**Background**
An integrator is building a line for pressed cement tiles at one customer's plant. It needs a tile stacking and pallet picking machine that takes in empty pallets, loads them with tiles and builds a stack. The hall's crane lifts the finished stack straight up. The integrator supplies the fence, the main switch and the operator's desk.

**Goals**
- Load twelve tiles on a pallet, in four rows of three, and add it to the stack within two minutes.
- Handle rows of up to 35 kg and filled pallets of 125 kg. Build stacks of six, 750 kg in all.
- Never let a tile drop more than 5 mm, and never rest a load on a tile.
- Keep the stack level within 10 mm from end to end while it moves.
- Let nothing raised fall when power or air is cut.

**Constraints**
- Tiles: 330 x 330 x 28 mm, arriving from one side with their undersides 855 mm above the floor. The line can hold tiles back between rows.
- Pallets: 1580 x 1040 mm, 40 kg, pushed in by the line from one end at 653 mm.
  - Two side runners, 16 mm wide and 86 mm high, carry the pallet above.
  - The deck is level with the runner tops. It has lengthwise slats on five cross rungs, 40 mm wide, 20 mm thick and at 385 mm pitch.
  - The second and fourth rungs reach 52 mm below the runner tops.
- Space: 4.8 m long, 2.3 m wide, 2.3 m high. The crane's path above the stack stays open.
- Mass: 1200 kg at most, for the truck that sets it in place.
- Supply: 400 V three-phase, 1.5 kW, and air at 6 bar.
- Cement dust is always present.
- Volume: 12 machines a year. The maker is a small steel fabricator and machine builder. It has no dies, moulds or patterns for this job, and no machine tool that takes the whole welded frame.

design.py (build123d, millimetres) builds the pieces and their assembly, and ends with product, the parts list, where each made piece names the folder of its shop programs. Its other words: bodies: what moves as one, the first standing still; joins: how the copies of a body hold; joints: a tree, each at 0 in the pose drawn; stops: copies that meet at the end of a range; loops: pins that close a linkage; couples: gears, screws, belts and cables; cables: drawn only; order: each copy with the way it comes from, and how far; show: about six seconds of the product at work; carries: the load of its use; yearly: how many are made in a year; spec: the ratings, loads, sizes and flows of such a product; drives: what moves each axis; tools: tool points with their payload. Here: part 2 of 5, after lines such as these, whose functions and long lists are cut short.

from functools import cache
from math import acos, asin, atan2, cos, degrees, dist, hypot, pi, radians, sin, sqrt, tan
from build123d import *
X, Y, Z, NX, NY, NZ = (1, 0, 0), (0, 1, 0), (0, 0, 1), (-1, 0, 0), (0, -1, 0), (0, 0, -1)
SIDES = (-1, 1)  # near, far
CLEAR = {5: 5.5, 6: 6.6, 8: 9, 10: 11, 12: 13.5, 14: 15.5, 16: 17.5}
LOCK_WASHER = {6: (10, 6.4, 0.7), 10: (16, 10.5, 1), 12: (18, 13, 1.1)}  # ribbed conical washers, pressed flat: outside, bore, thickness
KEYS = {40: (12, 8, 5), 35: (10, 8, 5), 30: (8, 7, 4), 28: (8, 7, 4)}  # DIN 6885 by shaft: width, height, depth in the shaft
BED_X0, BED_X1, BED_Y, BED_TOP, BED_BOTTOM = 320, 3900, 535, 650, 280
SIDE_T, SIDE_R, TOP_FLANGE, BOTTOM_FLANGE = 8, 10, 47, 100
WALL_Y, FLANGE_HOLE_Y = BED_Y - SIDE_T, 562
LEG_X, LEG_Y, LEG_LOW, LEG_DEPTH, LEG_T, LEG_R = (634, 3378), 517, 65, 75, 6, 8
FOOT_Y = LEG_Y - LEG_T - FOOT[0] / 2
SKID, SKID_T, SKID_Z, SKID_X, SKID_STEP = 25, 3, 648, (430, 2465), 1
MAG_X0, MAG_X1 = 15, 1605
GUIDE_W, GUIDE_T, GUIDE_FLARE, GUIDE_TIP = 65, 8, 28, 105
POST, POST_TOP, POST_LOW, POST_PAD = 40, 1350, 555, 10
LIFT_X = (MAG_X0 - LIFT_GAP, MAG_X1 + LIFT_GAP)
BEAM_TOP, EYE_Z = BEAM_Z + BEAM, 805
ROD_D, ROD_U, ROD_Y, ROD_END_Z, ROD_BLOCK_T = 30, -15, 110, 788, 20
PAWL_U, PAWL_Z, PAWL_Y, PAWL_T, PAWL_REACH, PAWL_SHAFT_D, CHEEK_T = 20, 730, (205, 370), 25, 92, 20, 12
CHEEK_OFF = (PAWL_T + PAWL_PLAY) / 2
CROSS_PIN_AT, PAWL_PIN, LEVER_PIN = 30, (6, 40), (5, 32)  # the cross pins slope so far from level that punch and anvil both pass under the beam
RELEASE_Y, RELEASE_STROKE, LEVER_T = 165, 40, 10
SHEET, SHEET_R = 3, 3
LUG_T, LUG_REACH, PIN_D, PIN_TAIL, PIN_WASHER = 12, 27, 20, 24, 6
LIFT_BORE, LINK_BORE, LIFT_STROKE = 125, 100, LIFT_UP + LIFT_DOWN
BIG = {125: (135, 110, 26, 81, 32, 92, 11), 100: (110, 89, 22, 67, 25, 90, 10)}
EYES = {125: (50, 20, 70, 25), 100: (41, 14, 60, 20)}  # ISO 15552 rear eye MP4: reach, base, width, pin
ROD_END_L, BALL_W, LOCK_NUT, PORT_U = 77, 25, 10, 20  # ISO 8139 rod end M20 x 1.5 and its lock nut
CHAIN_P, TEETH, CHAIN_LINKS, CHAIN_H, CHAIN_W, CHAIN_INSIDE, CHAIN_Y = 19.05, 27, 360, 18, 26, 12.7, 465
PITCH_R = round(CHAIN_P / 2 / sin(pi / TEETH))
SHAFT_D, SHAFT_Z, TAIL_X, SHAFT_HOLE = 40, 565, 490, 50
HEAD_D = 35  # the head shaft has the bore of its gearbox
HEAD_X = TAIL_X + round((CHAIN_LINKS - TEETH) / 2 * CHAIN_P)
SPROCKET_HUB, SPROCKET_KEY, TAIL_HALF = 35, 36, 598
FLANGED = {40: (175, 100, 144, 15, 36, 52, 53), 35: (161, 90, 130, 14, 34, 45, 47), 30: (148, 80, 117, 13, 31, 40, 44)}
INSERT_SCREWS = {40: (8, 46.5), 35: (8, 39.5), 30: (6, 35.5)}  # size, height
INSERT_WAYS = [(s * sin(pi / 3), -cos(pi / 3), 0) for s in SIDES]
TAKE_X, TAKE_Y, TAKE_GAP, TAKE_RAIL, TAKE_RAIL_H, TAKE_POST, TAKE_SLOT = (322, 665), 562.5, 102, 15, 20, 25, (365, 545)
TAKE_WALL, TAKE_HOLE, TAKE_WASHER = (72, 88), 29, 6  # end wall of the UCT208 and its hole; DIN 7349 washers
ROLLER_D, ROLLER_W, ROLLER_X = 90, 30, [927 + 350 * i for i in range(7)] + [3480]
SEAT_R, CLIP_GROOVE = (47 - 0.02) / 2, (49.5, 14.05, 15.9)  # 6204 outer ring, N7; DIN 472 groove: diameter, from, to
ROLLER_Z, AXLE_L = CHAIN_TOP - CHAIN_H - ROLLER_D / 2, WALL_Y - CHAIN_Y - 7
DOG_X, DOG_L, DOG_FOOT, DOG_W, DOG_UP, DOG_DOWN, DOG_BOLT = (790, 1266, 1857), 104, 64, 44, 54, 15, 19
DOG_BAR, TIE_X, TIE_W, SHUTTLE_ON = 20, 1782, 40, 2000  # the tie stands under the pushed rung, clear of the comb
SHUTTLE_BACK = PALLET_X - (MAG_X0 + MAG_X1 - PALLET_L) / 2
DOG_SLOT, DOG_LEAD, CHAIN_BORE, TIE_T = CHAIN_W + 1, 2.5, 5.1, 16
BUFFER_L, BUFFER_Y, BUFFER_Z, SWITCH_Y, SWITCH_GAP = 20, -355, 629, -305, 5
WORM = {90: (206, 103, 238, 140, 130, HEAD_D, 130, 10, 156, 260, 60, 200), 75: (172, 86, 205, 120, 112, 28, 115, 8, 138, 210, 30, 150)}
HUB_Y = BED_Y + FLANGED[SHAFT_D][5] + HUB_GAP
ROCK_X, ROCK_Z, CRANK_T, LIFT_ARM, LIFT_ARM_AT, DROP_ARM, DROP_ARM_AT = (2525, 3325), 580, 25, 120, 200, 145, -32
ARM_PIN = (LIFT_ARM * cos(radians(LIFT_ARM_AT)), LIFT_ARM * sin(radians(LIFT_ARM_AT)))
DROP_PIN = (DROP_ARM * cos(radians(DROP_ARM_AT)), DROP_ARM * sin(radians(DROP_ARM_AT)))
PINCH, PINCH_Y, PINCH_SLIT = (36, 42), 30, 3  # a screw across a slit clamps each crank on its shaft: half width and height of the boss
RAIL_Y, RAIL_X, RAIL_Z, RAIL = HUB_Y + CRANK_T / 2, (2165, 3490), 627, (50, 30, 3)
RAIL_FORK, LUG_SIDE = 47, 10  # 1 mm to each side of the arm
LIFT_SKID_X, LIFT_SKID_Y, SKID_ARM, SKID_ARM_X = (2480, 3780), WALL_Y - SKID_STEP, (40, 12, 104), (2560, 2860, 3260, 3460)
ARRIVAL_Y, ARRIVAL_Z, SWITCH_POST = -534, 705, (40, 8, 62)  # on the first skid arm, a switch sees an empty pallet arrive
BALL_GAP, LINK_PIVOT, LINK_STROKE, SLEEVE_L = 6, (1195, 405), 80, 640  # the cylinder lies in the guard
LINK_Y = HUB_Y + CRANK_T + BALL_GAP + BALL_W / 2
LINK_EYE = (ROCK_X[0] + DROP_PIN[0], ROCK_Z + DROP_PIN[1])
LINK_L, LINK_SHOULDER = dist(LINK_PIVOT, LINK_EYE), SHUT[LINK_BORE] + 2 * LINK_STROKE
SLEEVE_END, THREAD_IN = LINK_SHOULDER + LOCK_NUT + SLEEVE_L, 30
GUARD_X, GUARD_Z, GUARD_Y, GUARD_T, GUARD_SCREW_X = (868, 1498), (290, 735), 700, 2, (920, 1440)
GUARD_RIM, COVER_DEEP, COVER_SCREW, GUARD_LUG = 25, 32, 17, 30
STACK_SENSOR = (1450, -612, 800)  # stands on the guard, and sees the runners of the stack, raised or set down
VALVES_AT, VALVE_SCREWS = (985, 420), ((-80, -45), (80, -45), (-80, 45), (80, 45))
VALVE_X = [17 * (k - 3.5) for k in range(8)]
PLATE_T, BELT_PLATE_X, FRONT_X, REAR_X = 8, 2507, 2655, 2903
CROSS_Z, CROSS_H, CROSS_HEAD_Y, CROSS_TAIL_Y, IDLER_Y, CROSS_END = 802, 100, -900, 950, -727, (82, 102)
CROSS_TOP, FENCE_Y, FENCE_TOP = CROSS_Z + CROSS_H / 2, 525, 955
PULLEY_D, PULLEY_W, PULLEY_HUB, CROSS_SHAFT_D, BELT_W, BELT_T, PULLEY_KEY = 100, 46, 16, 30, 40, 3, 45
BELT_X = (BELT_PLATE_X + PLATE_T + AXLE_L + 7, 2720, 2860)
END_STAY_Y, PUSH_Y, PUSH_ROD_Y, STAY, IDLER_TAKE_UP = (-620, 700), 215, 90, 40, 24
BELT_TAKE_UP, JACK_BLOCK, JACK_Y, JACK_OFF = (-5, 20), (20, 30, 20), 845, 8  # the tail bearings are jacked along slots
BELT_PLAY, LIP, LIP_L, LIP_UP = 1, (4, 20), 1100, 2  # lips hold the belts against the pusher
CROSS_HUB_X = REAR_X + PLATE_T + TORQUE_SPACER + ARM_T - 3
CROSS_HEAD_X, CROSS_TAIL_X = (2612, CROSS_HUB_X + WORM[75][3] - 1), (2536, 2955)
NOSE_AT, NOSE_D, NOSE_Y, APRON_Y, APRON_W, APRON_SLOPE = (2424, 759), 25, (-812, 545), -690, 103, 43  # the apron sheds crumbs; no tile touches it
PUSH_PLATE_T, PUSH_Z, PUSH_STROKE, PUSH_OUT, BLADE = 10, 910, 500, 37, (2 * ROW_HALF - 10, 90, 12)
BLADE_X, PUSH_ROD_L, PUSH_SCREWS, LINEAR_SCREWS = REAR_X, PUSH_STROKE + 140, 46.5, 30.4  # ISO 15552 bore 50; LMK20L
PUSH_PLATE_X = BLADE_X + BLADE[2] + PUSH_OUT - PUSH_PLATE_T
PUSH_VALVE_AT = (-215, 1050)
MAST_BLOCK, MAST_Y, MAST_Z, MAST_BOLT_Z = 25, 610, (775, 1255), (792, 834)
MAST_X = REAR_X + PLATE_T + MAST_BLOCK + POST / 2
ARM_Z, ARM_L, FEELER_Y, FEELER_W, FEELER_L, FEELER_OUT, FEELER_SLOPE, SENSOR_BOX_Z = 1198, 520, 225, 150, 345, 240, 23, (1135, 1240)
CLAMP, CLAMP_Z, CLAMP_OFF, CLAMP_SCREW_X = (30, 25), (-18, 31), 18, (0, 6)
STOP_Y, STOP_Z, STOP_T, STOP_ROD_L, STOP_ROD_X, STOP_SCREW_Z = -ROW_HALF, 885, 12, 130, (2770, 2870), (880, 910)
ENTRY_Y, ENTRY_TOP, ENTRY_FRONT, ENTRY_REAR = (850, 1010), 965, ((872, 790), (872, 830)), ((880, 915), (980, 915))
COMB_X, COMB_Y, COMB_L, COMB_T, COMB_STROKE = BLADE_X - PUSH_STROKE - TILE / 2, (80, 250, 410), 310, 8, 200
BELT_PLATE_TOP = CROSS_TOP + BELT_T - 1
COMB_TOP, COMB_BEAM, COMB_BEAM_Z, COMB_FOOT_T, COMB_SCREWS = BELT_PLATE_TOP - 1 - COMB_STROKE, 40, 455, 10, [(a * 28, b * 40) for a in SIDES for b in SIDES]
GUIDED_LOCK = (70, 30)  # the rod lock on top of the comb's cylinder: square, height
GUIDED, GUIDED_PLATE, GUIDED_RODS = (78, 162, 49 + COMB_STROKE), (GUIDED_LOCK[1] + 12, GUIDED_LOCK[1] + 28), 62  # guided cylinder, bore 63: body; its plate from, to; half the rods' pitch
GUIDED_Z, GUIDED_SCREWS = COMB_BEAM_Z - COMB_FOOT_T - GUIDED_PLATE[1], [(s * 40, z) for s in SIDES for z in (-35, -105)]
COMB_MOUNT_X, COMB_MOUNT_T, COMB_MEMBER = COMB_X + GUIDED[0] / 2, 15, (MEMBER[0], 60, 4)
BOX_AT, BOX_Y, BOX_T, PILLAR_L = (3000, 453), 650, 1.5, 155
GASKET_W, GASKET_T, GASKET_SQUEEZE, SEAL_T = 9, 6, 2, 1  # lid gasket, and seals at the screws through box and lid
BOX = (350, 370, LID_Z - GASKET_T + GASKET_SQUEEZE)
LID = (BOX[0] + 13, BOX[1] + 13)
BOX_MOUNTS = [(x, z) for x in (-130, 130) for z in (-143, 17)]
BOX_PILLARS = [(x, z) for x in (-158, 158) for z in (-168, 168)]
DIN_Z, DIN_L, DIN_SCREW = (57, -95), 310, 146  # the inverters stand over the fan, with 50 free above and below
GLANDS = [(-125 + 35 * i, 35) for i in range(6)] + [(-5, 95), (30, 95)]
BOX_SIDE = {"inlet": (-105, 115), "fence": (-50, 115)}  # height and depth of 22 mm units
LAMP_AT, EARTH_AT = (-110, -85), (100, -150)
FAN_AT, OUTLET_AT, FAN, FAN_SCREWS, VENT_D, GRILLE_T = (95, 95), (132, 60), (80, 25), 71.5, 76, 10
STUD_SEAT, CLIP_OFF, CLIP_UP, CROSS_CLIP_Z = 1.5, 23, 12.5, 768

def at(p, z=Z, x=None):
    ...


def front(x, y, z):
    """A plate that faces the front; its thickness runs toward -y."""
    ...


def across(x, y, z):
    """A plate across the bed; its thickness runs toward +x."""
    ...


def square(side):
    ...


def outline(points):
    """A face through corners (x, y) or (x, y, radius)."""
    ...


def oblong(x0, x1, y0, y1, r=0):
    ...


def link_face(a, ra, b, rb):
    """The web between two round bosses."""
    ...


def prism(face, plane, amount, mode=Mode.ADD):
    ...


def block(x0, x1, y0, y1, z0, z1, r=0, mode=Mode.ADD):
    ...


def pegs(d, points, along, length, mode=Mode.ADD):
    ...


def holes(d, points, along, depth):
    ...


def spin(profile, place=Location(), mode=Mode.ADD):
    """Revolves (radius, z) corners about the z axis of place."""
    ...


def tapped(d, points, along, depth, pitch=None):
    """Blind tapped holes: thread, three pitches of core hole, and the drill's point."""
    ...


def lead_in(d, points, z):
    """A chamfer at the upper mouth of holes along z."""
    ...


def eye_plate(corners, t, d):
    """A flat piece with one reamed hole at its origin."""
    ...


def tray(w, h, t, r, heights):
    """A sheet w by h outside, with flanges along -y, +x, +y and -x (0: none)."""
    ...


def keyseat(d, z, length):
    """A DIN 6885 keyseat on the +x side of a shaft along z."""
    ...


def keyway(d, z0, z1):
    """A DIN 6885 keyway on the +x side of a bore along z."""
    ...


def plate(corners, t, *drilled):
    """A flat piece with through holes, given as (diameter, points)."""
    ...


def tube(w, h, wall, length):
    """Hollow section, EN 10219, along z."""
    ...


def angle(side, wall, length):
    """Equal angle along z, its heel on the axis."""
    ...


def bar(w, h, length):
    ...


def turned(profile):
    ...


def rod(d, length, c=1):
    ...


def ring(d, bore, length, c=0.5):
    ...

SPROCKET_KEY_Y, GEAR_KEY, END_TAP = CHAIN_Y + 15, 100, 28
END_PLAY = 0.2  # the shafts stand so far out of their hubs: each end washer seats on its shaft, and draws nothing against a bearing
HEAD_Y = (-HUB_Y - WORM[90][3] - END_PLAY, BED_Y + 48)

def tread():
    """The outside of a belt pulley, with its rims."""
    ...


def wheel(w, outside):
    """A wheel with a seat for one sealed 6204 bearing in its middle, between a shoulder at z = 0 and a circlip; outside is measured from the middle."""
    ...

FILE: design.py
def crank(*ends):
    """Arms to (point, hole) from a keyed and slit boss; the slit points up, the keyway down."""
    (half, top), (w, h, deep) = PINCH, KEYS[SHAFT_D]
    with BuildPart() as p:
        with BuildSketch():
            Circle(38)
            add(outline(oblong(-half, half, -10, top, 3)))
            for point, _ in ends:
                with Locations(point):
                    Circle(22)
                add(link_face((0, 0), 38, point, 22))
        extrude(amount=CRANK_T)
        holes(SHAFT_D, [(0, 0, 0)], Z, CRANK_T)
        lead_in(SHAFT_D, [(0, 0)], CRANK_T)
        block(-w / 2, w / 2, deep - h - 0.3 - SHAFT_D / 2, 0, 0, CRANK_T, mode=Mode.SUBTRACT)
        for point, d in ends:
            holes(d, [(*point, 0)], Z, CRANK_T)
        lead_in(24, [ARM_PIN], CRANK_T)
        holes(CLEAR[10], [(0, PINCH_Y, CRANK_T / 2)], X, half)
        holes(10, [(0, PINCH_Y, CRANK_T / 2)], NX, half)
        block(-PINCH_SLIT / 2, PINCH_SLIT / 2, 0, top, 0, CRANK_T, mode=Mode.SUBTRACT)
    return p.part


@cache
def make_bell_crank():
    return crank((ARM_PIN, 24), (DROP_PIN, 20))


@cache
def make_lift_arm():
    return crank((ARM_PIN, 24))


@cache
def make_ball_spacer():
    return ring(27, 20.5, BALL_GAP)


@cache
def make_link_sleeve():
    with BuildPart() as p:
        add(rod(32, SLEEVE_L))
        tapped(20, [(0, 0, 0)], Z, THREAD_IN + 15, 1.5)
        tapped(20, [(0, 0, SLEEVE_L)], NZ, THREAD_IN + 15, 1.5)
    return p.part


LINK_SCREW_L = round(LINK_L - ROD_END_L - SLEEVE_END + 2 * THREAD_IN)
TIE_ROD_L, ROD_THREAD = ROCK_X[1] - ROCK_X[0] - 2 * (ROD_END_L - THREAD_IN), 50


@cache
def make_link_screw():  # M20 x 1.5 at both ends
    return rod(20, LINK_SCREW_L, 1.2)


@cache
def make_tie_rod():  # M20 x 1.5 at both ends, set in half turns of a rod end
    return rod(20, TIE_ROD_L, 1.2)


@cache
def make_linkage_guard():
    """The front lies on z = 0; y is down."""
    w, h, deep = GUARD_X[1] - GUARD_X[0], GUARD_Z[1] - GUARD_Z[0], GUARD_Y - BED_Y - 1
    mid = sum(GUARD_Z) / 2
    with BuildPart() as p:
        tray(w, h, GUARD_T, GUARD_T, [deep] * 4)
        block(GUARD_RIM - w / 2, w / 2 - GUARD_RIM, GUARD_RIM - h / 2, h / 2 - GUARD_RIM, 0, GUARD_T, 15, Mode.SUBTRACT)  # under the cover
        block(-w, w, mid - BED_TOP - 2, mid - BED_TOP + SIDE_T + SIDE_R + 1, deep - TOP_FLANGE - 1, deep, mode=Mode.SUBTRACT)  # round the bed's flange
        prism(outline(oblong(mid - 446, mid - 394, 32, 2 * deep, 20)), Plane.YZ.offset(w / 2 - GUARD_T), GUARD_T, Mode.SUBTRACT)  # way for the rod
        block(w / 2 - GUARD_T, w, mid - BED_TOP, mid - 575, deep - TOP_FLANGE - 1, deep, mode=Mode.SUBTRACT)  # way for the hoses
        holes(CLEAR[6], [(x - sum(GUARD_X) / 2, -h / 2, z) for x in GUARD_SCREW_X for z in (COVER_SCREW, GUARD_Y - FLANGE_HOLE_Y)], Y, GUARD_T)
        holes(18.5, [(STACK_SENSOR[0] - sum(GUARD_X) / 2, -h / 2, GUARD_Y + STACK_SENSOR[1])], Y, GUARD_T)
        holes(CLEAR[6], [(x - sum(GUARD_X) / 2, h / 2, GUARD_Y - BED_Y - 15) for x in GUARD_SCREW_X], NY, GUARD_T)
    return p.part


COVER = [b - a + 2 * GUARD_T + 1 for a, b in (GUARD_X, GUARD_Z)]


@cache
def make_guard_cover():
    """It hangs on the guard's top, and comes off to reach the valves; y is down."""
    with BuildPart() as p:
        tray(*COVER, GUARD_T, GUARD_T, [COVER_DEEP] * 4)
        holes(CLEAR[6], [(x - sum(GUARD_X) / 2, -COVER[1] / 2, GUARD_T + COVER_SCREW) for x in GUARD_SCREW_X], Y, GUARD_T)
    return p.part


# ---------------------------------------------------------------- cross unit
@cache
def make_lift_rail():
    return tube(*RAIL, RAIL_X[1] - RAIL_X[0])


@cache
def make_rail_lug():
    high = RAIL_Z - ROCK_Z - ARM_PIN[1]
    return eye_plate([(-34, high), (-21, -21, 20), (21, -21, 20), (34, high)], LUG_SIDE, PIN_D + 0.2)


@cache
def make_lifting_skid():
    return angle(SKID, SKID_T, LIFT_SKID_X[1] - LIFT_SKID_X[0])


@cache
def make_skid_arm():
    return bar(*SKID_ARM)


SKID_ARM_TOP = RAIL_Z + RAIL[1] + SKID_ARM[1]


@cache
def make_switch_post():  # M18 x 1 switch
    with BuildPart() as p:
        add(bar(*SWITCH_POST))
        holes(18, [(0, -SWITCH_POST[1] / 2, ARRIVAL_Z - SKID_ARM_TOP)], Y, SWITCH_POST[1])
    return p.part


def cross_plate(top, stays):
    """A side plate of the cross conveyor on two legs; x runs across the bed, y is up."""
    low, foot, r, bolts = CROSS_Z - CROSS_H / 2, RAIL_Z + RAIL[1], CROSS_H / 2, FLANGED[30][2] / 2
    y0, y1 = CROSS_HEAD_Y - CROSS_END[0], CROSS_TAIL_Y + CROSS_END[1]
    slot_y, travel = CROSS_TAIL_Y + sum(BELT_TAKE_UP) / 2, BELT_TAKE_UP[1] - BELT_TAKE_UP[0]
    leg = [(RAIL_Y - 50, low, 10), (RAIL_Y - 20, foot), (RAIL_Y + 20, foot), (RAIL_Y + 90, low, 20)]
    with BuildPart() as p:
        with BuildSketch():
            add(outline([(y0, low, r), *[(-c[0], *c[1:]) for c in leg[::-1]], *leg, (y1, low, 20), *top, (y0, CROSS_TOP, r)]))
            with Locations((CROSS_HEAD_Y, CROSS_Z)):
                Circle(20, mode=Mode.SUBTRACT)
            with Locations(*[(CROSS_HEAD_Y + s * bolts, CROSS_Z) for s in SIDES]):
                Circle(CLEAR[14] / 2, mode=Mode.SUBTRACT)
            with Locations((slot_y, CROSS_Z)):  # slots to tension the belts
                SlotCenterToCenter(travel, CROSS_SHAFT_D + 2, mode=Mode.SUBTRACT)
            with Locations(*[(slot_y + s * bolts, CROSS_Z) for s in SIDES]):
                SlotCenterToCenter(travel, CLEAR[14], mode=Mode.SUBTRACT)
            with Locations(*[(y, CROSS_Z) for y in stays]):
                RectangleRounded(STAY + 0.3, STAY + 0.3, 6, mode=Mode.SUBTRACT)
        extrude(amount=PLATE_T)
    return p.part


@cache
def make_front_plate():
    return cross_plate([(CROSS_TAIL_Y + CROSS_END[1], CROSS_TOP, 20)], (*END_STAY_Y, -PUSH_Y, PUSH_Y))


@cache
def make_rear_plate():
    with BuildPart() as p:
        add(cross_plate([(CROSS_TAIL_Y + CROSS_END[1], FENCE_TOP, 20), (FENCE_Y, FENCE_TOP, 10), (FENCE_Y, CROSS_TOP, 4)], (-PUSH_Y, PUSH_Y)))
        holes(CLEAR[12], [(CROSS_HEAD_Y + WORM[75][11], CROSS_Z, 0)], Z, PLATE_T)
        holes(6, [(*c, 0) for c in ENTRY_REAR], Z, PLATE_T)
    return p.part


@cache
def make_belt_plate():
    y0, y1, low, top = IDLER_Y - 38, CROSS_TAIL_Y - PULLEY_D / 2 - 5, CROSS_Z - 44, BELT_PLATE_TOP
    with BuildPart() as p:
        add(plate([(y0, low, 44), (y1, low, 6), (y1, top, 6), (y0, top, 46)], PLATE_T, (6, ENTRY_FRONT), (10, [(y, CROSS_Z - 8) for y in END_STAY_Y])))
        with BuildSketch():
            with Locations((IDLER_Y, CROSS_Z)):  # the idler is set so that the short belt comes taut with the long ones
                SlotCenterToCenter(IDLER_TAKE_UP, CLEAR[10])
        extrude(amount=PLATE_T, mode=Mode.SUBTRACT)
    return p.part


@cache
def make_end_stay():
    return tube(STAY, STAY, 3, REAR_X - BELT_PLATE_X - PLATE_T)


@cache
def make_pusher_stay():
    return tube(STAY, STAY, 3, PUSH_PLATE_X - BELT_PLATE_X - PLATE_T)


@cache
def make_long_slider():  # under the belts
    return tube(BELT_W, CROSS_H / 2 - STAY / 2, 2, CROSS_TAIL_Y - CROSS_HEAD_Y - 130)


@cache
def make_short_slider():
    return tube(BELT_W, CROSS_H / 2 - STAY / 2, 2, CROSS_TAIL_Y - IDLER_Y - 130)


@cache
def make_belt_lip():
    return bar(*LIP, LIP_L)


@cache
def make_jack_block():
    with BuildPart() as p:
        add(bar(*JACK_BLOCK))
        holes(8, [(-JACK_BLOCK[0] / 2, 0, JACK_OFF)], X, JACK_BLOCK[0])
    return p.part


@cache
def make_apron():
    return plate(oblong(0, APRON_W, 0, NOSE_Y[1] - APRON_Y), SHEET)


@cache
def make_apron_rib():
    reach = BELT_PLATE_X - NOSE_AT[0]
    return plate([(-16, -16, 14), (reach, 0), (reach, 88), (-16, 8, 14)], PLATE_T, (CLEAR[10], [(0, 0)]))


@cache
def make_nose_arm():
    reach = FRONT_X - NOSE_AT[0]
    return plate([(-20, -20, 18), (reach, -5), (reach, 28), (-20, 20, 18)], PLATE_T, (CLEAR[10], [(0, 0)]))


@cache
def make_nose_bar():
    with BuildPart() as p:
        pegs(NOSE_D, [(0, 0, 0)], Z, NOSE_Y[1] - NOSE_Y[0])
        tapped(10, [(0, 0, 0)], Z, 22)
        tapped(10, [(0, 0, NOSE_Y[1] - NOSE_Y[0])], NZ, 22)
    return p.part


@cache
def make_pusher_plate():
    half = [(270, CROSS_Z - 30, 8), (270, 1110, 6), (160, 1110, 6), (160, PUSH_Z + 48, 10)]
    rods = [(s * PUSH_ROD_Y, PUSH_Z) for s in SIDES]
    return plate(half + [(-c[0], *c[1:]) for c in half[::-1]], PUSH_PLATE_T, (40.5, [(0, PUSH_Z)]), (CLEAR[8], [(a, PUSH_Z + b) for a, b in square(PUSH_SCREWS)]), (22, rods),
                 (5, [(y + a, z + b) for y, z in rods for a, b in square(LINEAR_SCREWS)] + [(PUSH_VALVE_AT[0], PUSH_VALVE_AT[1] + s * 20) for s in SIDES]), (10, [(s * PUSH_Y, CROSS_Z) for s in SIDES]))


@cache
def make_pusher_blade():
    length, high, t = BLADE
    with BuildPart() as p:
        block(-length / 2, length / 2, -high / 2, high / 2, -t, 0)
        with Locations(*[(y, 0, 0) for y in (-PUSH_ROD_Y, 0, PUSH_ROD_Y)]):
            CounterSinkHole(CLEAR[10] / 2, 11.2, t, 90)
    return p.part


@cache
def make_pusher_rod():
    with BuildPart() as p:
        add(rod(20, PUSH_ROD_L))
        tapped(10, [(0, 0, 0)], Z, 22)
    return p.part


@cache
def make_pulley():
    """z = 0 is the middle of the belt; the hub points to -z."""
    w, b = PULLEY_W / 2, CROSS_SHAFT_D / 2
    z0 = -w - PULLEY_HUB
    with BuildPart() as p:
        add(turned([(b + 0.5, z0), (27, z0), (28, z0 + 1), (28, -w), *tread(), (b + 0.5, w), (b, w - 0.5), (b, z0 + 0.5)]))
        keyway(CROSS_SHAFT_D, z0, w)
        holes(8, [(0, 0, z0 + PULLEY_HUB / 2)], Y, 30)
    return p.part


@cache
def make_belt_idler():
    return wheel(PULLEY_W, tread())


@cache
def make_cross_head_shaft():
    length, step, r = CROSS_HEAD_X[1] - CROSS_HEAD_X[0], CROSS_HUB_X - CROSS_HEAD_X[0], CROSS_SHAFT_D / 2
    with BuildPart() as p:
        add(turned([(0, 0), (r - 1, 0), (r, 1), (r, step), (13.99, step), (13.99, length - 1), (13, length), (0, length)]))
        for x in BELT_X[1:]:
            keyseat(CROSS_SHAFT_D, x - CROSS_HEAD_X[0], PULLEY_KEY)
        keyseat(28, step + WORM[75][3] / 2, 70)
        tapped(12, [(0, 0, length)], NZ, END_TAP)
    return p.part


@cache
def make_cross_tail_shaft():
    with BuildPart() as p:
        add(rod(CROSS_SHAFT_D, CROSS_TAIL_X[1] - CROSS_TAIL_X[0]))
        for x in BELT_X:
            keyseat(CROSS_SHAFT_D, x - CROSS_TAIL_X[0], PULLEY_KEY)
    return p.part


@cache
def make_entry_hood():
    """The roof lies on z = 0 and the walls hang along z; y runs toward the near side."""
    w, h = REAR_X - BELT_PLATE_X + GUARD_T, ENTRY_Y[1] - ENTRY_Y[0]
    with BuildPart() as p:
        tray(w, h, GUARD_T, GUARD_T, (0, ENTRY_TOP - 895, 62, ENTRY_TOP - 775))
        holes(CLEAR[6], [(-w / 2, sum(ENTRY_Y) / 2 - y, ENTRY_TOP - z) for y, z in ENTRY_FRONT], X, GUARD_T)
        holes(CLEAR[6], [(w / 2, sum(ENTRY_Y) / 2 - y, ENTRY_TOP - z) for y, z in ENTRY_REAR], NX, GUARD_T)
    return p.part


@cache
def make_post_block():
    return plate(oblong(-POST / 2, POST / 2, MAST_Z[0], CROSS_TOP - 3), MAST_BLOCK, (10, [(0, z) for z in MAST_BOLT_Z]))


@cache
def make_sensor_post():
    """Solid bar, for its threads and clamping screws; +y is its outer face."""
    with BuildPart() as p:
        add(bar(POST, POST, MAST_Z[1] - MAST_Z[0]))
        holes(CLEAR[10], [(-POST / 2, 0, z - MAST_Z[0]) for z in MAST_BOLT_Z], X, POST)
        holes(20.1, [(0, -POST / 2, ARM_Z - MAST_Z[0])], Y, POST)
        holes(6, [(POST / 2, 0, ARM_Z - MAST_Z[0])], NX, POST / 2)
        tapped(5, [(0, POST / 2, z - MAST_Z[0]) for z in SENSOR_BOX_Z], NY, 12)
        holes(CLEAR[8], [(0, -POST / 2, z - MAST_Z[0]) for z in STOP_SCREW_Z], Y, POST)
    return p.part


@cache
def make_sensor_arm():
    return rod(20, ARM_L)


FEELER_D, FEELER_R = 10, 20


@cache
def make_sensor_bow():
    with BuildPart() as p:
        with BuildLine() as path:
            FilletPolyline((FEELER_L, -FEELER_W / 2), (0, -FEELER_W / 2), (0, FEELER_W / 2), (FEELER_L, FEELER_W / 2), radius=FEELER_R)
        with BuildSketch(Plane((FEELER_L, -FEELER_W / 2, 0), z_dir=X)):
            Circle(FEELER_D / 2)
        sweep(path=path.line)
    return p.part


@cache
def make_bow_clamp():
    """The arm passes along y at the origin, and a leg of the bow along x above it."""
    with BuildPart() as p:
        block(-CLAMP[0] / 2, CLAMP[0] / 2, -CLAMP[1] / 2, CLAMP[1] / 2, *CLAMP_Z)
        holes(20.1, [(0, -CLAMP[1] / 2, 0)], Y, CLAMP[1])
        holes(FEELER_D + 0.1, [(-CLAMP[0] / 2, 0, CLAMP_OFF)], X, CLAMP[0])
        holes(6, [(CLAMP_SCREW_X[0], 0, CLAMP_Z[0])], Z, -CLAMP_Z[0])
        holes(6, [(CLAMP_SCREW_X[1], 0, CLAMP_Z[1])], NZ, CLAMP_Z[1] - CLAMP_OFF)
    return p.part


@cache
def make_stop_bracket():
    return plate([(2745, 863, 5), (MAST_X + 20, 863, 5), (MAST_X + 20, 925, 10), (2860, 1018, 12), (2745, 1018, 20)], 8, (CLEAR[12], [(x, STOP_Z) for x in STOP_ROD_X]), (CLEAR[8], [(MAST_X, z) for z in STOP_SCREW_Z]))


@cache
def make_row_stop():
    return plate(oblong(2560, 2895, -20, 20, 5), STOP_T, (12, [(x, 0) for x in STOP_ROD_X]))


# ---------------------------------------------------------------- comb
@cache
def make_comb_member():  # a closed section, which the pusher's drag on the comb does not twist
    return tube(*COMB_MEMBER, 2 * WALL_Y)


@cache
def make_comb_mount():
    return plate(oblong(-70, 70, -127, -12, 5), COMB_MOUNT_T, (8, GUIDED_SCREWS))


@cache
def make_comb_foot():
    return plate(oblong(-GUIDED[0] / 2, GUIDED[0] / 2, -65, 65, 5), COMB_FOOT_T, (CLEAR[8], COMB_SCREWS))


@cache
def make_comb_beam():
    return tube(COMB_BEAM, COMB_BEAM, 3, 2 * (COMB_Y[-1] + 12))


@cache
def make_comb_blade():  # sits astride the beam; the ramp at its rear end meets the tiles
    half, top, notch = COMB_L / 2, COMB_TOP - COMB_BEAM_Z - COMB_BEAM, COMB_BEAM / 2 + 0.3
    foot = [(45, -20, 5), (notch, -20), (notch, 0)]
    with BuildPart() as p:
        with BuildSketch():
            add(outline([(-half, top, 3), (-half, top - 28, 10), *[(-c[0], *c[1:]) for c in foot], *foot[::-1], (half, top - 28, 10), (half, top - 6, 3), (half - 20, top, 20)]))
            add(outline([(32 - half, top - 30, 8), (-20, 22, 8), (20, 22, 8), (half - 32, top - 30, 8)]), mode=Mode.SUBTRACT)
        extrude(amount=COMB_T)
    return p.part


# ---------------------------------------------------------------- control box
@cache
def make_control_box():
    """The walls meet at the corners, which are welded shut; the seams are not drawn"""
    w, h, deep = BOX
    with BuildPart() as p:
        tray(w, h, BOX_T, BOX_T, [deep] * 4)
        for s in SIDES:
            block(-w / 2 + BOX_T + 0.2, w / 2 - BOX_T - 0.2, *sorted((s * h / 2, s * (h / 2 - BOX_T))), 2 * BOX_T + 1, deep)
            block(*sorted((s * w / 2, s * (w / 2 - BOX_T))), -h / 2 + BOX_T + 0.2, h / 2 - BOX_T - 0.2, 2 * BOX_T + 1, deep)
        holes(CLEAR[8], [(*c, 0) for c in BOX_MOUNTS], Z, BOX_T)
        holes(CLEAR[5], [(*c, 0) for c in BOX_PILLARS + [(s * DIN_SCREW, z) for s in SIDES for z in DIN_Z]], Z, BOX_T)
        holes(16.3, [(x, -h / 2, d) for x, d in GLANDS], Y, BOX_T)  # M16 glands
        holes(22.5, [(w / 2, *c) for c in BOX_SIDE.values()], NX, BOX_T)
        for plane in (Plane((FAN_AT[0], -h / 2, FAN_AT[1]), X, Y), Plane((w / 2, *OUTLET_AT), Y, NX)):  # air in below, out at the side
            with BuildSketch(plane):
                Circle(VENT_D / 2)
                with Locations(*square(FAN_SCREWS)):
                    Circle(CLEAR[5] / 2)
            extrude(amount=BOX_T, mode=Mode.SUBTRACT)
    return p.part


@cache
def make_box_lid():
    with BuildPart() as p:
        tray(*LID, BOX_T, BOX_T, [18] * 4)
        holes(CLEAR[5], [(*c, 0) for c in BOX_PILLARS], Z, BOX_T)
        holes(22.5, [(LAMP_AT[0], -LAMP_AT[1], 0)], Z, BOX_T)
    return p.part


# ---------------------------------------------------------------- standard parts and bought units
HEXAGON = {5: (8, 3.5, 4.7), 6: (10, 4, 5.2), 8: (13, 5.3, 6.8), 10: (16, 6.4, 8.4), 12: (18, 7.5, 10.8), 14: (21, 8.8, 12.8), 16: (24, 10, 14.8), 20: (30, 12.5, 18)}  # flats, head, nut
SOCKET = {5: 4, 6: 5, 8: 6, 10: 8, 12: 10, 16: 14, 20: 17}


def hexagon(flats, z0, z1, mode=Mode.ADD):
    prism(outline([(flats / sqrt(3) * cos(k * pi / 3), flats / sqrt(3) * sin(k * pi / 3)) for k in range(6)]), Plane.XY.offset(z0), z1 - z0, mode)


@cache
def make_screw(standard, d, length):
    r = d / 2
    shank = [(r, 0.6 - length), (r - 0.6, -length), (0, -length)]
    with BuildPart() as p:
        if standard == "ISO4017":
            spin([(0, 0), (r, 0), *shank])
            hexagon(HEXAGON[d][0], 0, HEXAGON[d][1])
        elif standard == "ISO4762":
            head = {5: 8.5, 6: 10, 8: 13, 10: 16, 12: 18, 16: 24, 20: 30}[d] / 2
            spin([(0, d), (0.9 * head, d), (head, 0.9 * d), (head, 0), (r, 0), *shank])
            hexagon(SOCKET[d], 0.45 * d, d, Mode.SUBTRACT)
        elif standard == "ISO7380":
            head, high = {5: 9.5, 6: 10.5, 8: 14, 10: 17.5}[d] / 2, 0.55 * d
            spin([(0, high), (0.42 * head, high), (0.9 * head, 0.4 * high), (head, 0.15 * high), (head, 0), (r, 0), *shank])
            hexagon(0.6 * d, 0.4 * high, high, Mode.SUBTRACT)
        elif standard == "ISO10642":
            spin([(0, 0), (1.12 * d, 0), (r, -0.62 * d), *shank])
            hexagon(0.6 * d, -0.44 * d, 0, Mode.SUBTRACT)
        else:
            spin([(0, 0), (r, 0), *shank])
            if standard == "ISO4026":
                hexagon(r, -min(0.39 * length, 0.6 * d), 0, Mode.SUBTRACT)
    return p.part


@cache
def make_nut(d, high=None):
    with BuildPart() as p:
        hexagon(HEXAGON[d][0], 0, high or HEXAGON[d][2])
        holes(d, [(0, 0, 0)], Z, 2 * d)
    return p.part


@cache
def make_lock_nut(d):
    """With a nylon insert."""
    flats, _, high = HEXAGON[d]
    with BuildPart() as p:
        hexagon(flats, 0, high)
        spin([(0, high), (0.47 * flats, high), (0.47 * flats, high + 0.2 * d), (0.4 * flats, high + 0.3 * d), (0, high + 0.3 * d)])
        holes(d, [(0, 0, 0)], Z, 2 * d)
    return p.part


@cache
def make_flange_nut():
    """DIN 6923, M14."""
    with BuildPart() as p:
        hexagon(HEXAGON[14][0], 0, 14)
        spin([(0, 0), (15, 0), (15, 2), (10, 4.5), (0, 4.5)])
        holes(14, [(0, 0, 0)], Z, 14)
    return p.part


@cache
def make_switch_nut():
    with BuildPart() as p:
        hexagon(24, 0, 4)
        holes(18, [(0, 0, 0)], Z, 4)
    return p.part


@cache
def make_weld_nut():
    """DIN 929, M6."""
    with BuildPart() as p:
        hexagon(11, 0, 5)
        holes(6, [(0, 0, 0)], Z, 5)
    return p.part


make_ring = cache(ring)


@cache
def make_spring_pin(d, length):
    """As it sits in its hole; it is 0.3 larger when free."""
    return ring(d + 0.04, 0.65 * d, length, 0.3)


@cache
def make_circlip():
    """DIN 472, for a 47 mm bore."""
    with BuildPart() as p:
        add(ring(CLIP_GROOVE[0], 41.5, 1.75, 0))
        block(0, 30, -5, 5, 0, 1.75, mode=Mode.SUBTRACT)
    return p.part


@cache
def make_key(d, length, round_ends=True):
    """DIN 6885 A or B, as it lies in a shaft along z."""
    w, h, deep = KEYS[d]
    with BuildPart() as p:
        prism(outline(oblong(-w / 2, w / 2, -length / 2, length / 2, w / 2 * round_ends)), Plane.YZ.offset(d / 2 - deep), h)
    return p.part


def insert_room(d, z):
    """The room of a bearing insert whose race is at z."""
    r = FLANGED[d][6] / 2 + 0.03
    spin([(0, z - 40), (r, z - 40), (r, z - 6.03), (r + 7, z - 6.03), (r + 7, z + 6.03), (r, z + 6.03), (r, z + 40), (0, z + 40)], mode=Mode.SUBTRACT)

@cache
def make_insert(d):
    """Inner ring and balls of a UC insert."""
    r, top, (screw, z) = FLANGED[d][6] / 2, FLANGED[d][5], INSERT_SCREWS[d]
    with BuildPart() as p:
        spin([(d / 2, 2), (r, 2), (r, 15), (r + 6.9, 15), (r + 6.9, 27), (r, 27), (r, top), (d / 2, top)])
        for way in INSERT_WAYS:
            holes(screw, [(0, 0, z)], way, r + 1)
    return p.part


@cache
def make_flange_housing(d):
    length, wide, bolts, thick, boss = FLANGED[d][:5]
    end = (length - bolts) / 2
    with BuildPart() as p:
        with BuildSketch():
            Circle(wide / 2)
            for s in SIDES:
                with Locations((s * bolts / 2, 0)):
                    Circle(end)
                add(link_face((0, 0), wide / 2, (s * bolts / 2, 0), end))
        extrude(amount=thick)
        spin([(0, thick), (wide / 2 - 2, thick), (wide / 2 - 2, boss - 4), (wide / 2 - 6, boss), (0, boss)])
        holes(16, [(s * bolts / 2, 0, 0) for s in SIDES], Z, thick)
        insert_room(d, 21)
    return p.part


@cache
def make_take_up_housing():
    """UCT208; its race is at z = 21, like that of the insert."""
    with BuildPart() as p:
        block(-42, 42, -57, 57, 4.5, 37.5, 6)
        block(0, TAKE_WALL[1], -41, 41, 4.5, 37.5, 14)
        spin([(0, 0), (46, 0), (50, 4), (50, 38), (46, 42), (0, 42)])
        pegs(100, [(-6, 0, 4.5)], Z, 33)
        for s in SIDES:
            block(-60, 60, *sorted((s * (TAKE_GAP / 2 - 0.05), s * 60)), 13.4, 28.6, mode=Mode.SUBTRACT)
        block(52, TAKE_WALL[0], -24.5, 24.5, -5, 50, 4, Mode.SUBTRACT)
        holes(TAKE_HOLE, [(TAKE_WALL[0], 0, 21)], X, TAKE_WALL[1] - TAKE_WALL[0])
        insert_room(SHAFT_D, 21)
    return p.part


@cache
def make_sprocket(bore):
    with BuildPart() as p:
        with BuildSketch(Plane.XY.offset(-5.5)):
            Circle(PITCH_R + 4)
            with PolarLocations(PITCH_R, TEETH):
                Circle(6.2, mode=Mode.SUBTRACT)
        extrude(amount=11)
        pegs(70, [(0, 0, 0)], Z, SPROCKET_HUB)
        holes(bore, [(0, 0, -6)], Z, 50)
        keyway(bore, -6, SPROCKET_HUB)
        holes(8, [(0, 0, 24)], Y, 40)
    return p.part


@cache
def make_chain():
    """The links are drawn as their envelope, and the bores of the hollow pins as one slot along the top run"""
    x0, x1 = [DOG_X[1] + travel - (TAIL_X + HEAD_X) / 2 for travel in (-SHUTTLE_BACK - 2 * CHAIN_P, SHUTTLE_ON + 2 * CHAIN_P)]
    with BuildPart() as p:
        for outer, inner, wide, mode in ((CHAIN_H / 2, -CHAIN_H / 2, CHAIN_W, Mode.ADD), (4.05, -CHAIN_H, CHAIN_INSIDE, Mode.SUBTRACT)):
            with BuildSketch():
                SlotCenterToCenter(HEAD_X - TAIL_X, 2 * (PITCH_R + outer))
                SlotCenterToCenter(HEAD_X - TAIL_X, 2 * (PITCH_R + inner), mode=Mode.SUBTRACT)
            extrude(amount=wide / 2, both=True, mode=mode)
        block(x0, x1, PITCH_R - CHAIN_BORE / 2, PITCH_R + CHAIN_BORE / 2, -CHAIN_W, CHAIN_W, CHAIN_BORE / 2, Mode.SUBTRACT)
    return p.part


@cache
def make_belt(centres):
    with BuildPart() as p:
        with BuildSketch():
            SlotCenterToCenter(centres, PULLEY_D + 2 * BELT_T)
            SlotCenterToCenter(centres, PULLEY_D, mode=Mode.SUBTRACT)
        extrude(amount=BELT_W / 2, both=True)
    return p.part


def barrel(bore, side, bolts, cap, z0, length, rod_d, nose, port=(0, NX), transducer=False):
    """A tie-rod cylinder from z0 to z0 + length, with elbow fittings, and on a tie rod two reed switches or a position transducer."""
    for z in (z0, z0 + length - cap):
        block(-side / 2, side / 2, -side / 2, side / 2, z, z + cap, side / 10)
        pegs(min(side / 5, 18), [(port[0], 0, z + cap / 2)], port[1], side / 2 + 18)
    pegs(bore + 6, [(0, 0, z0)], Z, length)
    pegs(bore / 10 + 1, [(*c, z0) for c in square(bolts)], Z, length)
    pegs(nose[0], [(0, 0, z0 + length)], Z, nose[1])
    low, high = z0 + cap + 4, z0 + length - cap - 4
    for span in [(low, high)] if transducer else [(low, low + 28), (high - 28, high)]:
        block(-side / 2, -side / 2 + 14, bolts / 2 - 14, bolts / 2, *span)
    holes(bore, [(0, 0, z0 + cap)], Z, length - 2 * cap)
    holes(rod_d + 0.06, [(0, 0, z0 + cap)], Z, length + nose[1])


@cache
def make_big_barrel(bore, stroke):
    """The rear eye is about y at the origin; the rod leaves toward +z, through the lock."""
    (side, bolts, cap, length, rod_d, lock, _), (eye, base, wide, pin_d) = BIG[bore], EYES[bore]
    with BuildPart() as p:
        block(-side / 2, side / 2, -side / 2, side / 2, eye - base, eye, side / 10)
        prism(outline([(-pin_d, -pin_d, pin_d), (pin_d, -pin_d, pin_d), (pin_d, eye), (-pin_d, eye)]), Plane.XZ.offset(-wide / 2), wide)
        pegs(12, [(0, rod_d, eye + length + stroke + lock / 2)], Y, side / 2 + 10 - rod_d)  # air here frees the lock
        barrel(bore, side, bolts, cap, eye, length + stroke, rod_d, (0.7 * side, lock), (PORT_U, Y), bore == LIFT_BORE)
        holes(pin_d, [(0, -wide / 2, 0)], Y, wide)
    return p.part


@cache
def make_big_piston(bore, stroke):
    """z = 0 is the rod's shoulder."""
    _, _, cap, length, rod_d, lock, out = BIG[bore]
    back, face = -(out + lock + length + stroke - cap), -(out + lock + stroke + cap)
    return turned([(0, back), (bore / 2 - 0.03, back), (bore / 2 - 0.03, face), (rod_d / 2, face), (rod_d / 2, 0), (10, 0), (10, 39), (9, 40), (0, 40)])


@cache
def make_guided_barrel():
    """Bore 63, with two 25 mm guide rods in plain bushes; z = 0 is the top of its body, where the rod lock stands."""
    (w, deep, length), (side, lock) = GUIDED, GUIDED_LOCK
    with BuildPart() as p:
        block(-w / 2, w / 2, -deep / 2, deep / 2, -length, 0, 6)
        pegs(14, [(0, -deep / 2, z) for z in (-20, 20 - length)], NY, 10)
        block(-side / 2, side / 2, -side / 2, side / 2, 0, lock, 6)
        pegs(12, [(-side / 2, 0, lock / 2)], NX, 10)  # air here frees the lock
        holes(63, [(0, 0, -16)], NZ, length - 26)
        holes(20.06, [(0, 0, lock)], NZ, lock + 16)
        holes(25.06, [(0, s * GUIDED_RODS, 0) for s in SIDES], NZ, length)
        holes(8.6, [(-w / 2, *c) for c in GUIDED_SCREWS], X, w)
    return p.part


@cache
def make_guided_piston():
    (w, deep, length), (z0, z1) = GUIDED, GUIDED_PLATE
    with BuildPart() as p:
        block(-w / 2, w / 2, 1 - deep / 2, deep / 2 - 1, z0, z1, 6)
        pegs(25, [(0, s * GUIDED_RODS, z0) for s in SIDES], NZ, z0 + length + 41)
        spin([(0, z0), (10, z0), (10, -16 - COMB_STROKE), (31.47, -16 - COMB_STROKE), (31.47, 10 - length), (0, 10 - length)])
        holes(8, [(*c, z0) for c in COMB_SCREWS], Z, z1 - z0)
    return p.part


@cache
def make_pusher_barrel():
    """ISO 15552, bore 50; z = 0 is its front face."""
    with BuildPart() as p:
        barrel(50, 64, PUSH_SCREWS, 30, -106 - PUSH_STROKE, 106 + PUSH_STROKE, 20, (40, 29))
        holes(8, [(*c, 0) for c in square(PUSH_SCREWS)], NZ, 18)
    return p.part


@cache
def make_pusher_piston():
    back = -76 - PUSH_STROKE
    return turned([(0, back), (24.97, back), (24.97, back + 46), (10, back + 46), (10, PUSH_OUT), (5, PUSH_OUT), (5, PUSH_OUT - 24), (0, PUSH_OUT - 24)])


@cache
def make_release_barrel():
    """ISO 6432, bore 25; z = 0 is the shoulder of its nose, which points to -z."""
    top = 69 + RELEASE_STROKE
    with BuildPart() as p:
        spin([(5.03, -22), (11, -22), (11, 0), (15, 0), (15, 20), (13.5, 20), (13.5, top - 20), (15, top - 20), (15, top), (0, top), (0, top - 20), (12.5, top - 20), (12.5, 20), (5.03, 20)])
        pegs(10, [(-14, 0, z) for z in (10, top - 10)], NX, 4)
        block(-19, -13, -4, 4, 25, top - 25)  # reed switches for open and shut
    return p.part


@cache
def make_release_piston():
    top = 49 + RELEASE_STROKE
    return turned([(0, -50), (5, -50), (5, top - 29), (12.47, top - 29), (12.47, top), (0, top)])


@cache
def make_rod_end():
    """ISO 8139, M20 x 1.5; the eye is about y at the origin, the shank points to +z."""
    with BuildPart() as p:
        pegs(50, [(0, -9, 0)], Y, 18)
        spin([(0, 18), (9, 18), (13.75, 30), (13.75, ROD_END_L - 14), (17, ROD_END_L - 12), (17, ROD_END_L), (0, ROD_END_L)])
        holes(20, [(0, 0, ROD_END_L)], NZ, 35)
        spin([(0, -10), (14.55, -10), (17.55, -2), (17.55, 2), (14.55, 10), (0, 10)], at((0, 0, 0), Y), Mode.SUBTRACT)
    return p.part


@cache
def make_rod_end_ball():
    w = BALL_W / 2
    return turned([(10, -w), (12.2, -w), (14.5, -10), (17.5, -2), (17.5, 2), (14.5, 10), (12.2, w), (10, w)])


def worm_axis(size, x=0):
    return at((x, -size, 0), X)


@cache
def make_gear_case(size):
    """NMRV worm gearbox: output along z, worm along x at y = -size, motor flange toward +x."""
    length, foot, high, hub, flange_x, bore, circle, screw = WORM[size][:8]
    a, w = length / 2, hub / 2 - 9
    with BuildPart() as p:
        block(-a, a, foot - high, foot, -w, w, 8)
        for s in SIDES:
            block(-a + 12, a - 12, foot - high + 34, foot - 12, *sorted((s * w, s * (w - 7))), 10, Mode.SUBTRACT)
            for k in (-1, 0, 1):  # cooling ribs
                block(*sorted((s * a, s * (a - 7))), -size + 36, foot - 14, k * 26 - 9, k * 26 + 9, mode=Mode.SUBTRACT)
        pegs(circle + 24, [(0, 0, 3 - hub / 2)], Z, hub - 6)
        spin([(0, a), (36, a), (36, flange_x - 10), (size - 12 - size / 5, flange_x - 10), (size - 12 - size / 5, flange_x), (0, flange_x)], worm_axis(size))
        pegs(56, [(-a, -size, 0)], NX, 3)
        pegs(14, [(0, foot, 0)], Y, 6)  # oil plug
        holes(bore + 15.06, [(0, 0, -hub)], Z, 2 * hub)
        holes(2 * size - 26, [(0, 0, -16.05)], Z, 32.1)
        spin([(0, 12 - a), (12.53, 12 - a), (12.53, -45.05), (18, -45.05), (18, 45.05), (12.53, 45.05), (12.53, flange_x), (0, flange_x)], worm_axis(size), Mode.SUBTRACT)
        holes(screw, [(*c, hub / 2 - 3) for c in square(circle / sqrt(2))], NZ, 20)
        holes(screw, [(*c, 3 - hub / 2) for c in square(circle / sqrt(2))], Z, 20)
    return p.part


@cache
def make_gear_output(size):
    hub, bore = WORM[size][3], WORM[size][5]
    with BuildPart() as p:
        pegs(bore + 15, [(0, 0, -hub / 2)], Z, hub)
        pegs(2 * size - 32, [(0, 0, -16)], Z, 32)
        holes(bore, [(0, 0, -hub / 2)], Z, hub)
        keyway(bore, -hub / 2, hub / 2)
    return p.part


@cache
def make_motor(size):
    """IEC B14 motor along z from its flange, terminal box toward +x."""
    r, length = WORM[size][8] / 2, WORM[size][9]
    with BuildPart() as p:
        spin([(12.53, 0), (size - 12 - size / 5, 0), (size - 12 - size / 5, 12), (r - 9, 22), (r - 9, 0.66 * length), (r, 0.66 * length), (r, length - 14), (r - 14, length), (0, length),
              (0, 0.62 * length), (r / 2 + 0.5, 0.62 * length), (r / 2 + 0.5, 30), (12.53, 30)])
        with BuildSketch(Plane.XY.offset(26)):
            with PolarLocations(r - 6, 20):
                Rectangle(12, 3)
        extrude(amount=0.66 * length - 26)
        block(r - 20, r + 36, -40, 40, 35, 115, 6)
    return p.part


@cache
def make_rotor(size):
    """Rotor and worm on one axis; z = 0 is the middle of the worm."""
    a, flange_x, r, length = WORM[size][0] / 2, WORM[size][4], WORM[size][8] / 4, WORM[size][9]
    z0, z1 = flange_x + 32, flange_x + 0.62 * length - 2
    return turned([(0, 13 - a), (12.5, 13 - a), (12.5, -45), (15, -45), (15, 45), (12.5, 45), (12.5, z0), (r, z0), (r, z1), (0, z1)])


@cache
def make_linear_bearing():
    with BuildPart() as p:
        block(-21, 21, -21, 21, 0, 8, 5)
        pegs(32, [(0, 0, 0)], Z, 80)
        holes(20.04, [(0, 0, 0)], Z, 80)
        holes(CLEAR[5], [(*c, 0) for c in square(LINEAR_SCREWS)], Z, 8)
    return p.part


@cache
def make_buffer():
    return turned([(0, -12), (5, -12), (5, 0), (25, 0), (25, BUFFER_L - 3), (22, BUFFER_L), (0, BUFFER_L)])


@cache
def make_inductive_switch(d):
    """z = 0 is its sensing face."""
    return turned([(0, 0), (d / 2 - 1, 0), (d / 2, 1), (d / 2, 70), (d / 3, 70), (d / 3, 80), (0, 80)])


@cache
def make_stack_sensor():
    """z = 0 is its top; it looks sideways, along y."""
    with BuildPart() as p:
        spin([(0, 0), (8, 0), (9, -1), (9, -80), (5, -80), (5, -88), (0, -88)])
        holes(10, [(0, 9, -10)], NY, 2)
    return p.part


@cache
def make_photo_sensor():
    with BuildPart() as p:
        block(-9, 30, -9, 9, -11, 9, 3)
        holes(FEELER_D, [(0, -9, 0)], Y, 18)
        block(-4.5, 4.5, -9, 9, 0, 9, mode=Mode.SUBTRACT)
    return p.part


@cache
def make_sensor_box():
    off = (SENSOR_BOX_Z[1] - SENSOR_BOX_Z[0]) / 2
    with BuildPart() as p:
        block(-32, 32, -72, 72, 0, 62, 8)
        block(-34, 34, -74, 74, 62, 80, 9)
        holes(CLEAR[5], [(0, s * off, 0) for s in SIDES], Z, 10)
        holes(11, [(0, s * off, 10) for s in SIDES], Z, 80)
    return p.part


@cache
def make_stop_button():
    """A mushroom head; z = 0 is the lid of its box."""
    return turned([(0, 0), (14, 0), (14, 5), (9, 6), (9, 12), (16, 14), (16, 22, 5), (0, 24)])


@cache
def make_pusher_valve():
    with BuildPart() as p:
        block(-45, 45, -30, 30, 0, 26, 3)
        block(-15, 15, 30, 56, 0, 26, 3)
        holes(CLEAR[5], [(0, s * 20, 0) for s in SIDES], Z, 26)
    return p.part


@cache
def make_valve_terminal():
    with BuildPart() as p:
        block(-90, 90, -55, 55, 0, 12, 4)
        block(-70, 70, -55, 55, 12, 50)
        for x in VALVE_X:
            block(x - 7.5, x + 7.5, -50, 50, 50, 95, 2)
        holes(CLEAR[6], [(*c, 0) for c in VALVE_SCREWS], Z, 12)
    return p.part


@cache
def make_air_unit():
    """Lockable shut-off, filter regulator with gauge, soft-start and dump valve, and pressure switch; hung by its bracket at y = 31."""
    with BuildPart() as p:
        block(-70, 70, -28, 28, -22, 22, 6)
        block(-48, 48, 20, 31, -22, 22)
        spin([(0, -140), (10, -140), (22, -122), (22, -22), (26, -22), (26, 22), (18, 26), (18, 52), (0, 52)], Pos(0, -4, 0))
        spin([(0, -95), (14, -95), (20, -80), (20, -22), (0, -22)], Pos(-52, -6, 0))
        pegs(42, [(0, -28, 0)], NY, 24)
        pegs(32, [(50, -4, 22)], Z, 16)  # shut-off knob
        holes(CLEAR[6], [(s * 35, 31, 0) for s in SIDES], NY, 10)
        holes(12, [(s * 35, 21, 0) for s in SIDES], NY, 60)
    return p.part


@cache
def make_din_rail():
    """EN 60715, 35 x 7.5."""
    half = [(13.5, 0), (13.5, 6.5), (17.5, 6.5), (17.5, 7.5), (12.5, 7.5), (12.5, 1)]
    with BuildPart() as p:
        prism(outline(half + [(-y, z) for y, z in half[::-1]]), Plane.YZ.offset(-DIN_L / 2), DIN_L)
        holes(CLEAR[5], [(s * DIN_SCREW, 0, 0) for s in SIDES], Z, 1)
    return p.part


@cache
def make_din_unit(w, h, deep):
    """A unit that clips on a 35 mm rail; z = 0 is the rail's back."""
    with BuildPart() as p:
        block(-w / 2, w / 2, -h / 2, h / 2, 7.5, 7.5 + 0.7 * deep)
        block(-w / 2, w / 2, -h / 2 + 12, h / 2 - 12, 7.5, 7.5 + deep)
        for s in SIDES:
            prism(outline([(s * y, z) for y, z in ((17.5, 7.5), (17.5, 6.5), (17, 6.5), (18.5, 4), (20, 4), (20, 7.5))]), Plane.YZ.offset(-w / 2), w)
    return p.part


@cache
def make_panel_unit(head, high, deep):
    """A 22 mm panel unit; the panel's face is z = 0."""
    with BuildPart() as p:
        spin([(0, -BOX_T), (11.1, -BOX_T), (11.1, 0), (16, 0), (16, 10), (head / 2, 14), (head / 2, high - 4), (head / 2 - 6, high), (0, high)])
        pegs(22, [(0, 0, -deep)], Z, deep)
    return p.part


@cache
def make_panel_nut():
    return ring(30, 22, 5, 0)


@cache
def make_lid_gasket():
    x, y = [(side - BOX_T + GASKET_W) / 2 - 0.25 for side in BOX[:2]]
    with BuildPart() as p:
        block(-x, x, -y, y, 0, GASKET_T, 2)
        block(GASKET_W - x, x - GASKET_W, GASKET_W - y, y - GASKET_W, 0, GASKET_T, mode=Mode.SUBTRACT)
    return p.part


@cache
def make_filter_grille():
    with BuildPart() as p:
        block(-42, 42, -42, 42, 0, GRILLE_T, 4)
        holes(VENT_D, [(0, 0, 0)], Z, GRILLE_T)
        with GridLocations(0, 9, 1, 8):
            with Locations((0, 0, GRILLE_T - 1.5)):
                Box(VENT_D + 2, 1.5, 3)
        holes(CLEAR[5], [(*c, 0) for c in square(FAN_SCREWS)], Z, GRILLE_T)
    return p.part


@cache
def make_fan():
    side, high = FAN
    with BuildPart() as p:
        block(-side / 2, side / 2, -side / 2, side / 2, 0, high, 4)
        holes(side - 5, [(0, 0, 0)], Z, high)
        pegs(34, [(0, 0, 1)], Z, high - 1)
        with Locations(*[Rot(0, 0, 45 * k) * up(high / 2) * Rot(30, 0, 0) for k in range(4)]):
            Box(side - 3, 14, 1.5)
        holes(5, [(*c, 0) for c in square(FAN_SCREWS)], Z, high)
    return p.part


@cache
def make_earth_lug():
    return plate([(-6, -6, 5), (22, -3), (22, 3), (-6, 6, 5)], 1, (6.4, [(0, 0)]))


@cache
def make_weld_stud():
    return turned([(0, 0), (7, 0), (7, STUD_SEAT), (3, STUD_SEAT), (3, 13), (2.5, 13.5), (0, 13.5)])


@cache
def make_cable_clip():
    """z = 0 is the wall; the cables run along x."""
    with BuildPart() as p:
        block(-7.5, 7.5, -8, CLIP_OFF, STUD_SEAT, STUD_SEAT + 2)
        pegs(2 * CLIP_UP - 0.4, [(-7.5, CLIP_OFF, CLIP_UP)], X, 15)
        holes(21, [(-7.5, CLIP_OFF, CLIP_UP)], X, 15)
        holes(CLEAR[6], [(0, 0, 0)], Z, 5)
    return p.part


@cache
def make_grommet(d, t):
    r, lip = d / 2, 2.5
    return turned([(r - 2, lip), (r + 2.5, lip), (r + 2.5, 0), (r, 0), (r, -t), (r + 2.5, -t), (r + 2.5, -t - lip), (r - 2, -t - lip)])


@cache
def make_gland():
    with BuildPart() as p:
        spin([(0, -8), (8, -8), (8, 0), (7.6, 0), (7.6, 5.5), (10.6, 5.5), (10.6, 19), (7.6, 25), (0, 25)])
        hexagon(19, 0, 3.5)
        holes(10, [(0, 0, -8)], Z, 33)
    return p.part


@cache
def make_gland_nut():
    with BuildPart() as p:
        hexagon(19, 0, 5)
        holes(16, [(0, 0, 0)], Z, 5)
    return p.part


@cache
def make_pillar():
    with BuildPart() as p:
        hexagon(10, 0, PILLAR_L)
        holes(5, [(0, 0, 0), (0, 0, PILLAR_L - 14)], Z, 14)
    return p.part


# ---------------------------------------------------------------- places
def wall(s, x, z, out=0):
    """On the outer face of a bed side, z outward."""
    return at((x, s * (BED_Y + out), z), (0, s, 0), X)


def inside(s, x, z):
    return at((x, s * WALL_Y, z), (0, -s, 0), X)


def up(z):
    return Pos(0, 0, z)


def on_washers(d, seats):
    return [p * up(LOCK_WASHER[d][2]) for p in seats]


def facing(s):
    return Rot(0, 0, 90 - 90 * s)


def cross_pin(lift, y, length):
    """Centred in a pawl shaft; it is driven in from the magazine's side."""
    return lift * Pos(PAWL_U, y, PAWL_Z) * Rot(0, 90 - CROSS_PIN_AT, 0) * up(-length / 2)


def skids(xs, y, z):
    """A near and a far angle along the bed, their heels outward and down."""
    return [at((x, s * y, z), (-s, 0, 0), (0, -s, 0)) for s, x in zip(SIDES, xs)]


LIFTS = (Pos(LIFT_X[0], 0, 0), Pos(LIFT_X[1], 0, 0) * Rot(0, 0, 180))
PAWLS = [(lift, s * y) for lift, y in zip(LIFTS, PAWL_Y) for s in SIDES]
CHEEKS = [lift * front(PAWL_U, y + k * (CHEEK_OFF + CHEEK_T / 2) + CHEEK_T / 2, PAWL_Z) for lift, y in PAWLS for k in SIDES]
RODS = [lift * Pos(ROD_U, s * ROD_Y, 0) for lift in LIFTS for s in SIDES]
RELEASES = [lift * Pos(ROD_U, RELEASE_Y, 0) for lift in LIFTS]
FEET = [Pos(x, s * FOOT_Y, 0) * Rot(0, 0, turn) for x, turn in zip(LEG_X, (0, 180)) for s in SIDES]
GUIDE_X, GUIDE_Y = (MAG_X0 - GUIDE_T + GUIDE_W / 2, MAG_X1 + GUIDE_T - GUIDE_W / 2), WALL_Y - GUIDE_W / 2
AXLES = [inside(s, x, ROLLER_Z) for s in SIDES for x in ROLLER_X] + [across(BELT_PLATE_X + PLATE_T, IDLER_Y, CROSS_Z)]
SPROCKETS, HEAD_SPROCKETS = [[at((x, s * CHAIN_Y, SHAFT_Z), (0, s, 0), Z) for s in SIDES] for x in (TAIL_X, HEAD_X)]
TAKE_UPS = [wall(s, TAIL_X, SHAFT_Z, TAKE_Y - BED_Y - 21) for s in SIDES]
TAKE_RAIL_Z = [SHAFT_Z + k * (TAKE_GAP + TAKE_RAIL) / 2 for k in SIDES]
HEAD_BEARINGS, BED_BEARINGS = [wall(s, HEAD_X, SHAFT_Z) for s in SIDES], [wall(s, x, ROCK_Z) for x in ROCK_X for s in SIDES]
CROSS_BEARINGS = [at((x, y, CROSS_Z), way) for y in (CROSS_HEAD_Y, CROSS_TAIL_Y) for x, way in ((FRONT_X, NX), (REAR_X + PLATE_T, X))]
JACKS = [at((x, JACK_Y + JACK_BLOCK[0] / 2, CROSS_Z), way, Y) for x, way in ((FRONT_X, NX), (REAR_X + PLATE_T, X))]
BEARING_BOLTS = {d: [b * Pos(k * FLANGED[d][2] / 2, 0, 0) for b in places for k in SIDES] for d, places in ((HEAD_D, HEAD_BEARINGS), (SHAFT_D, BED_BEARINGS), (CROSS_SHAFT_D, CROSS_BEARINGS))}
ROCK_ENDS = [wall(s, x, ROCK_Z, HUB_Y - BED_Y) for x in ROCK_X for s in SIDES]
SHAFT_ENDS = [*[p * up(CRANK_T + END_PLAY) for p in ROCK_ENDS], at((HEAD_X, HEAD_Y[0], SHAFT_Z), NY), at((CROSS_HUB_X + WORM[75][3], CROSS_HEAD_Y, CROSS_Z), X)]
ARM_PINS = [(x + ARM_PIN[0], s, ROCK_Z + ARM_PIN[1]) for x in ROCK_X for s in SIDES]
RAIL_PINS = [wall(s, x, z, RAIL_Y + RAIL_FORK / 2 - BED_Y) for x, s, z in ARM_PINS]
BALLS = [wall(s, x + DROP_PIN[0], LINK_EYE[1], LINK_Y - BED_Y) for s, x in ((-1, ROCK_X[0]), (1, ROCK_X[0]), (1, ROCK_X[1]))]
LINK_WAY = ((LINK_EYE[0] - LINK_PIVOT[0]) / LINK_L, 0, (LINK_EYE[1] - LINK_PIVOT[1]) / LINK_L)
LINK = at((LINK_PIVOT[0], -LINK_Y, LINK_PIVOT[1]), LINK_WAY, (LINK_WAY[2], 0, -LINK_WAY[0]))
TIE = at((LINK_EYE[0], LINK_Y, LINK_EYE[1]), X, NZ)
ROD_ENDS = [lift * at((0, 0, EYE_Z), Z, Y) for lift in LIFTS] + [LINK * at((0, 0, LINK_L), NZ), TIE, TIE * at((0, 0, ROCK_X[1] - ROCK_X[0]), NZ)]
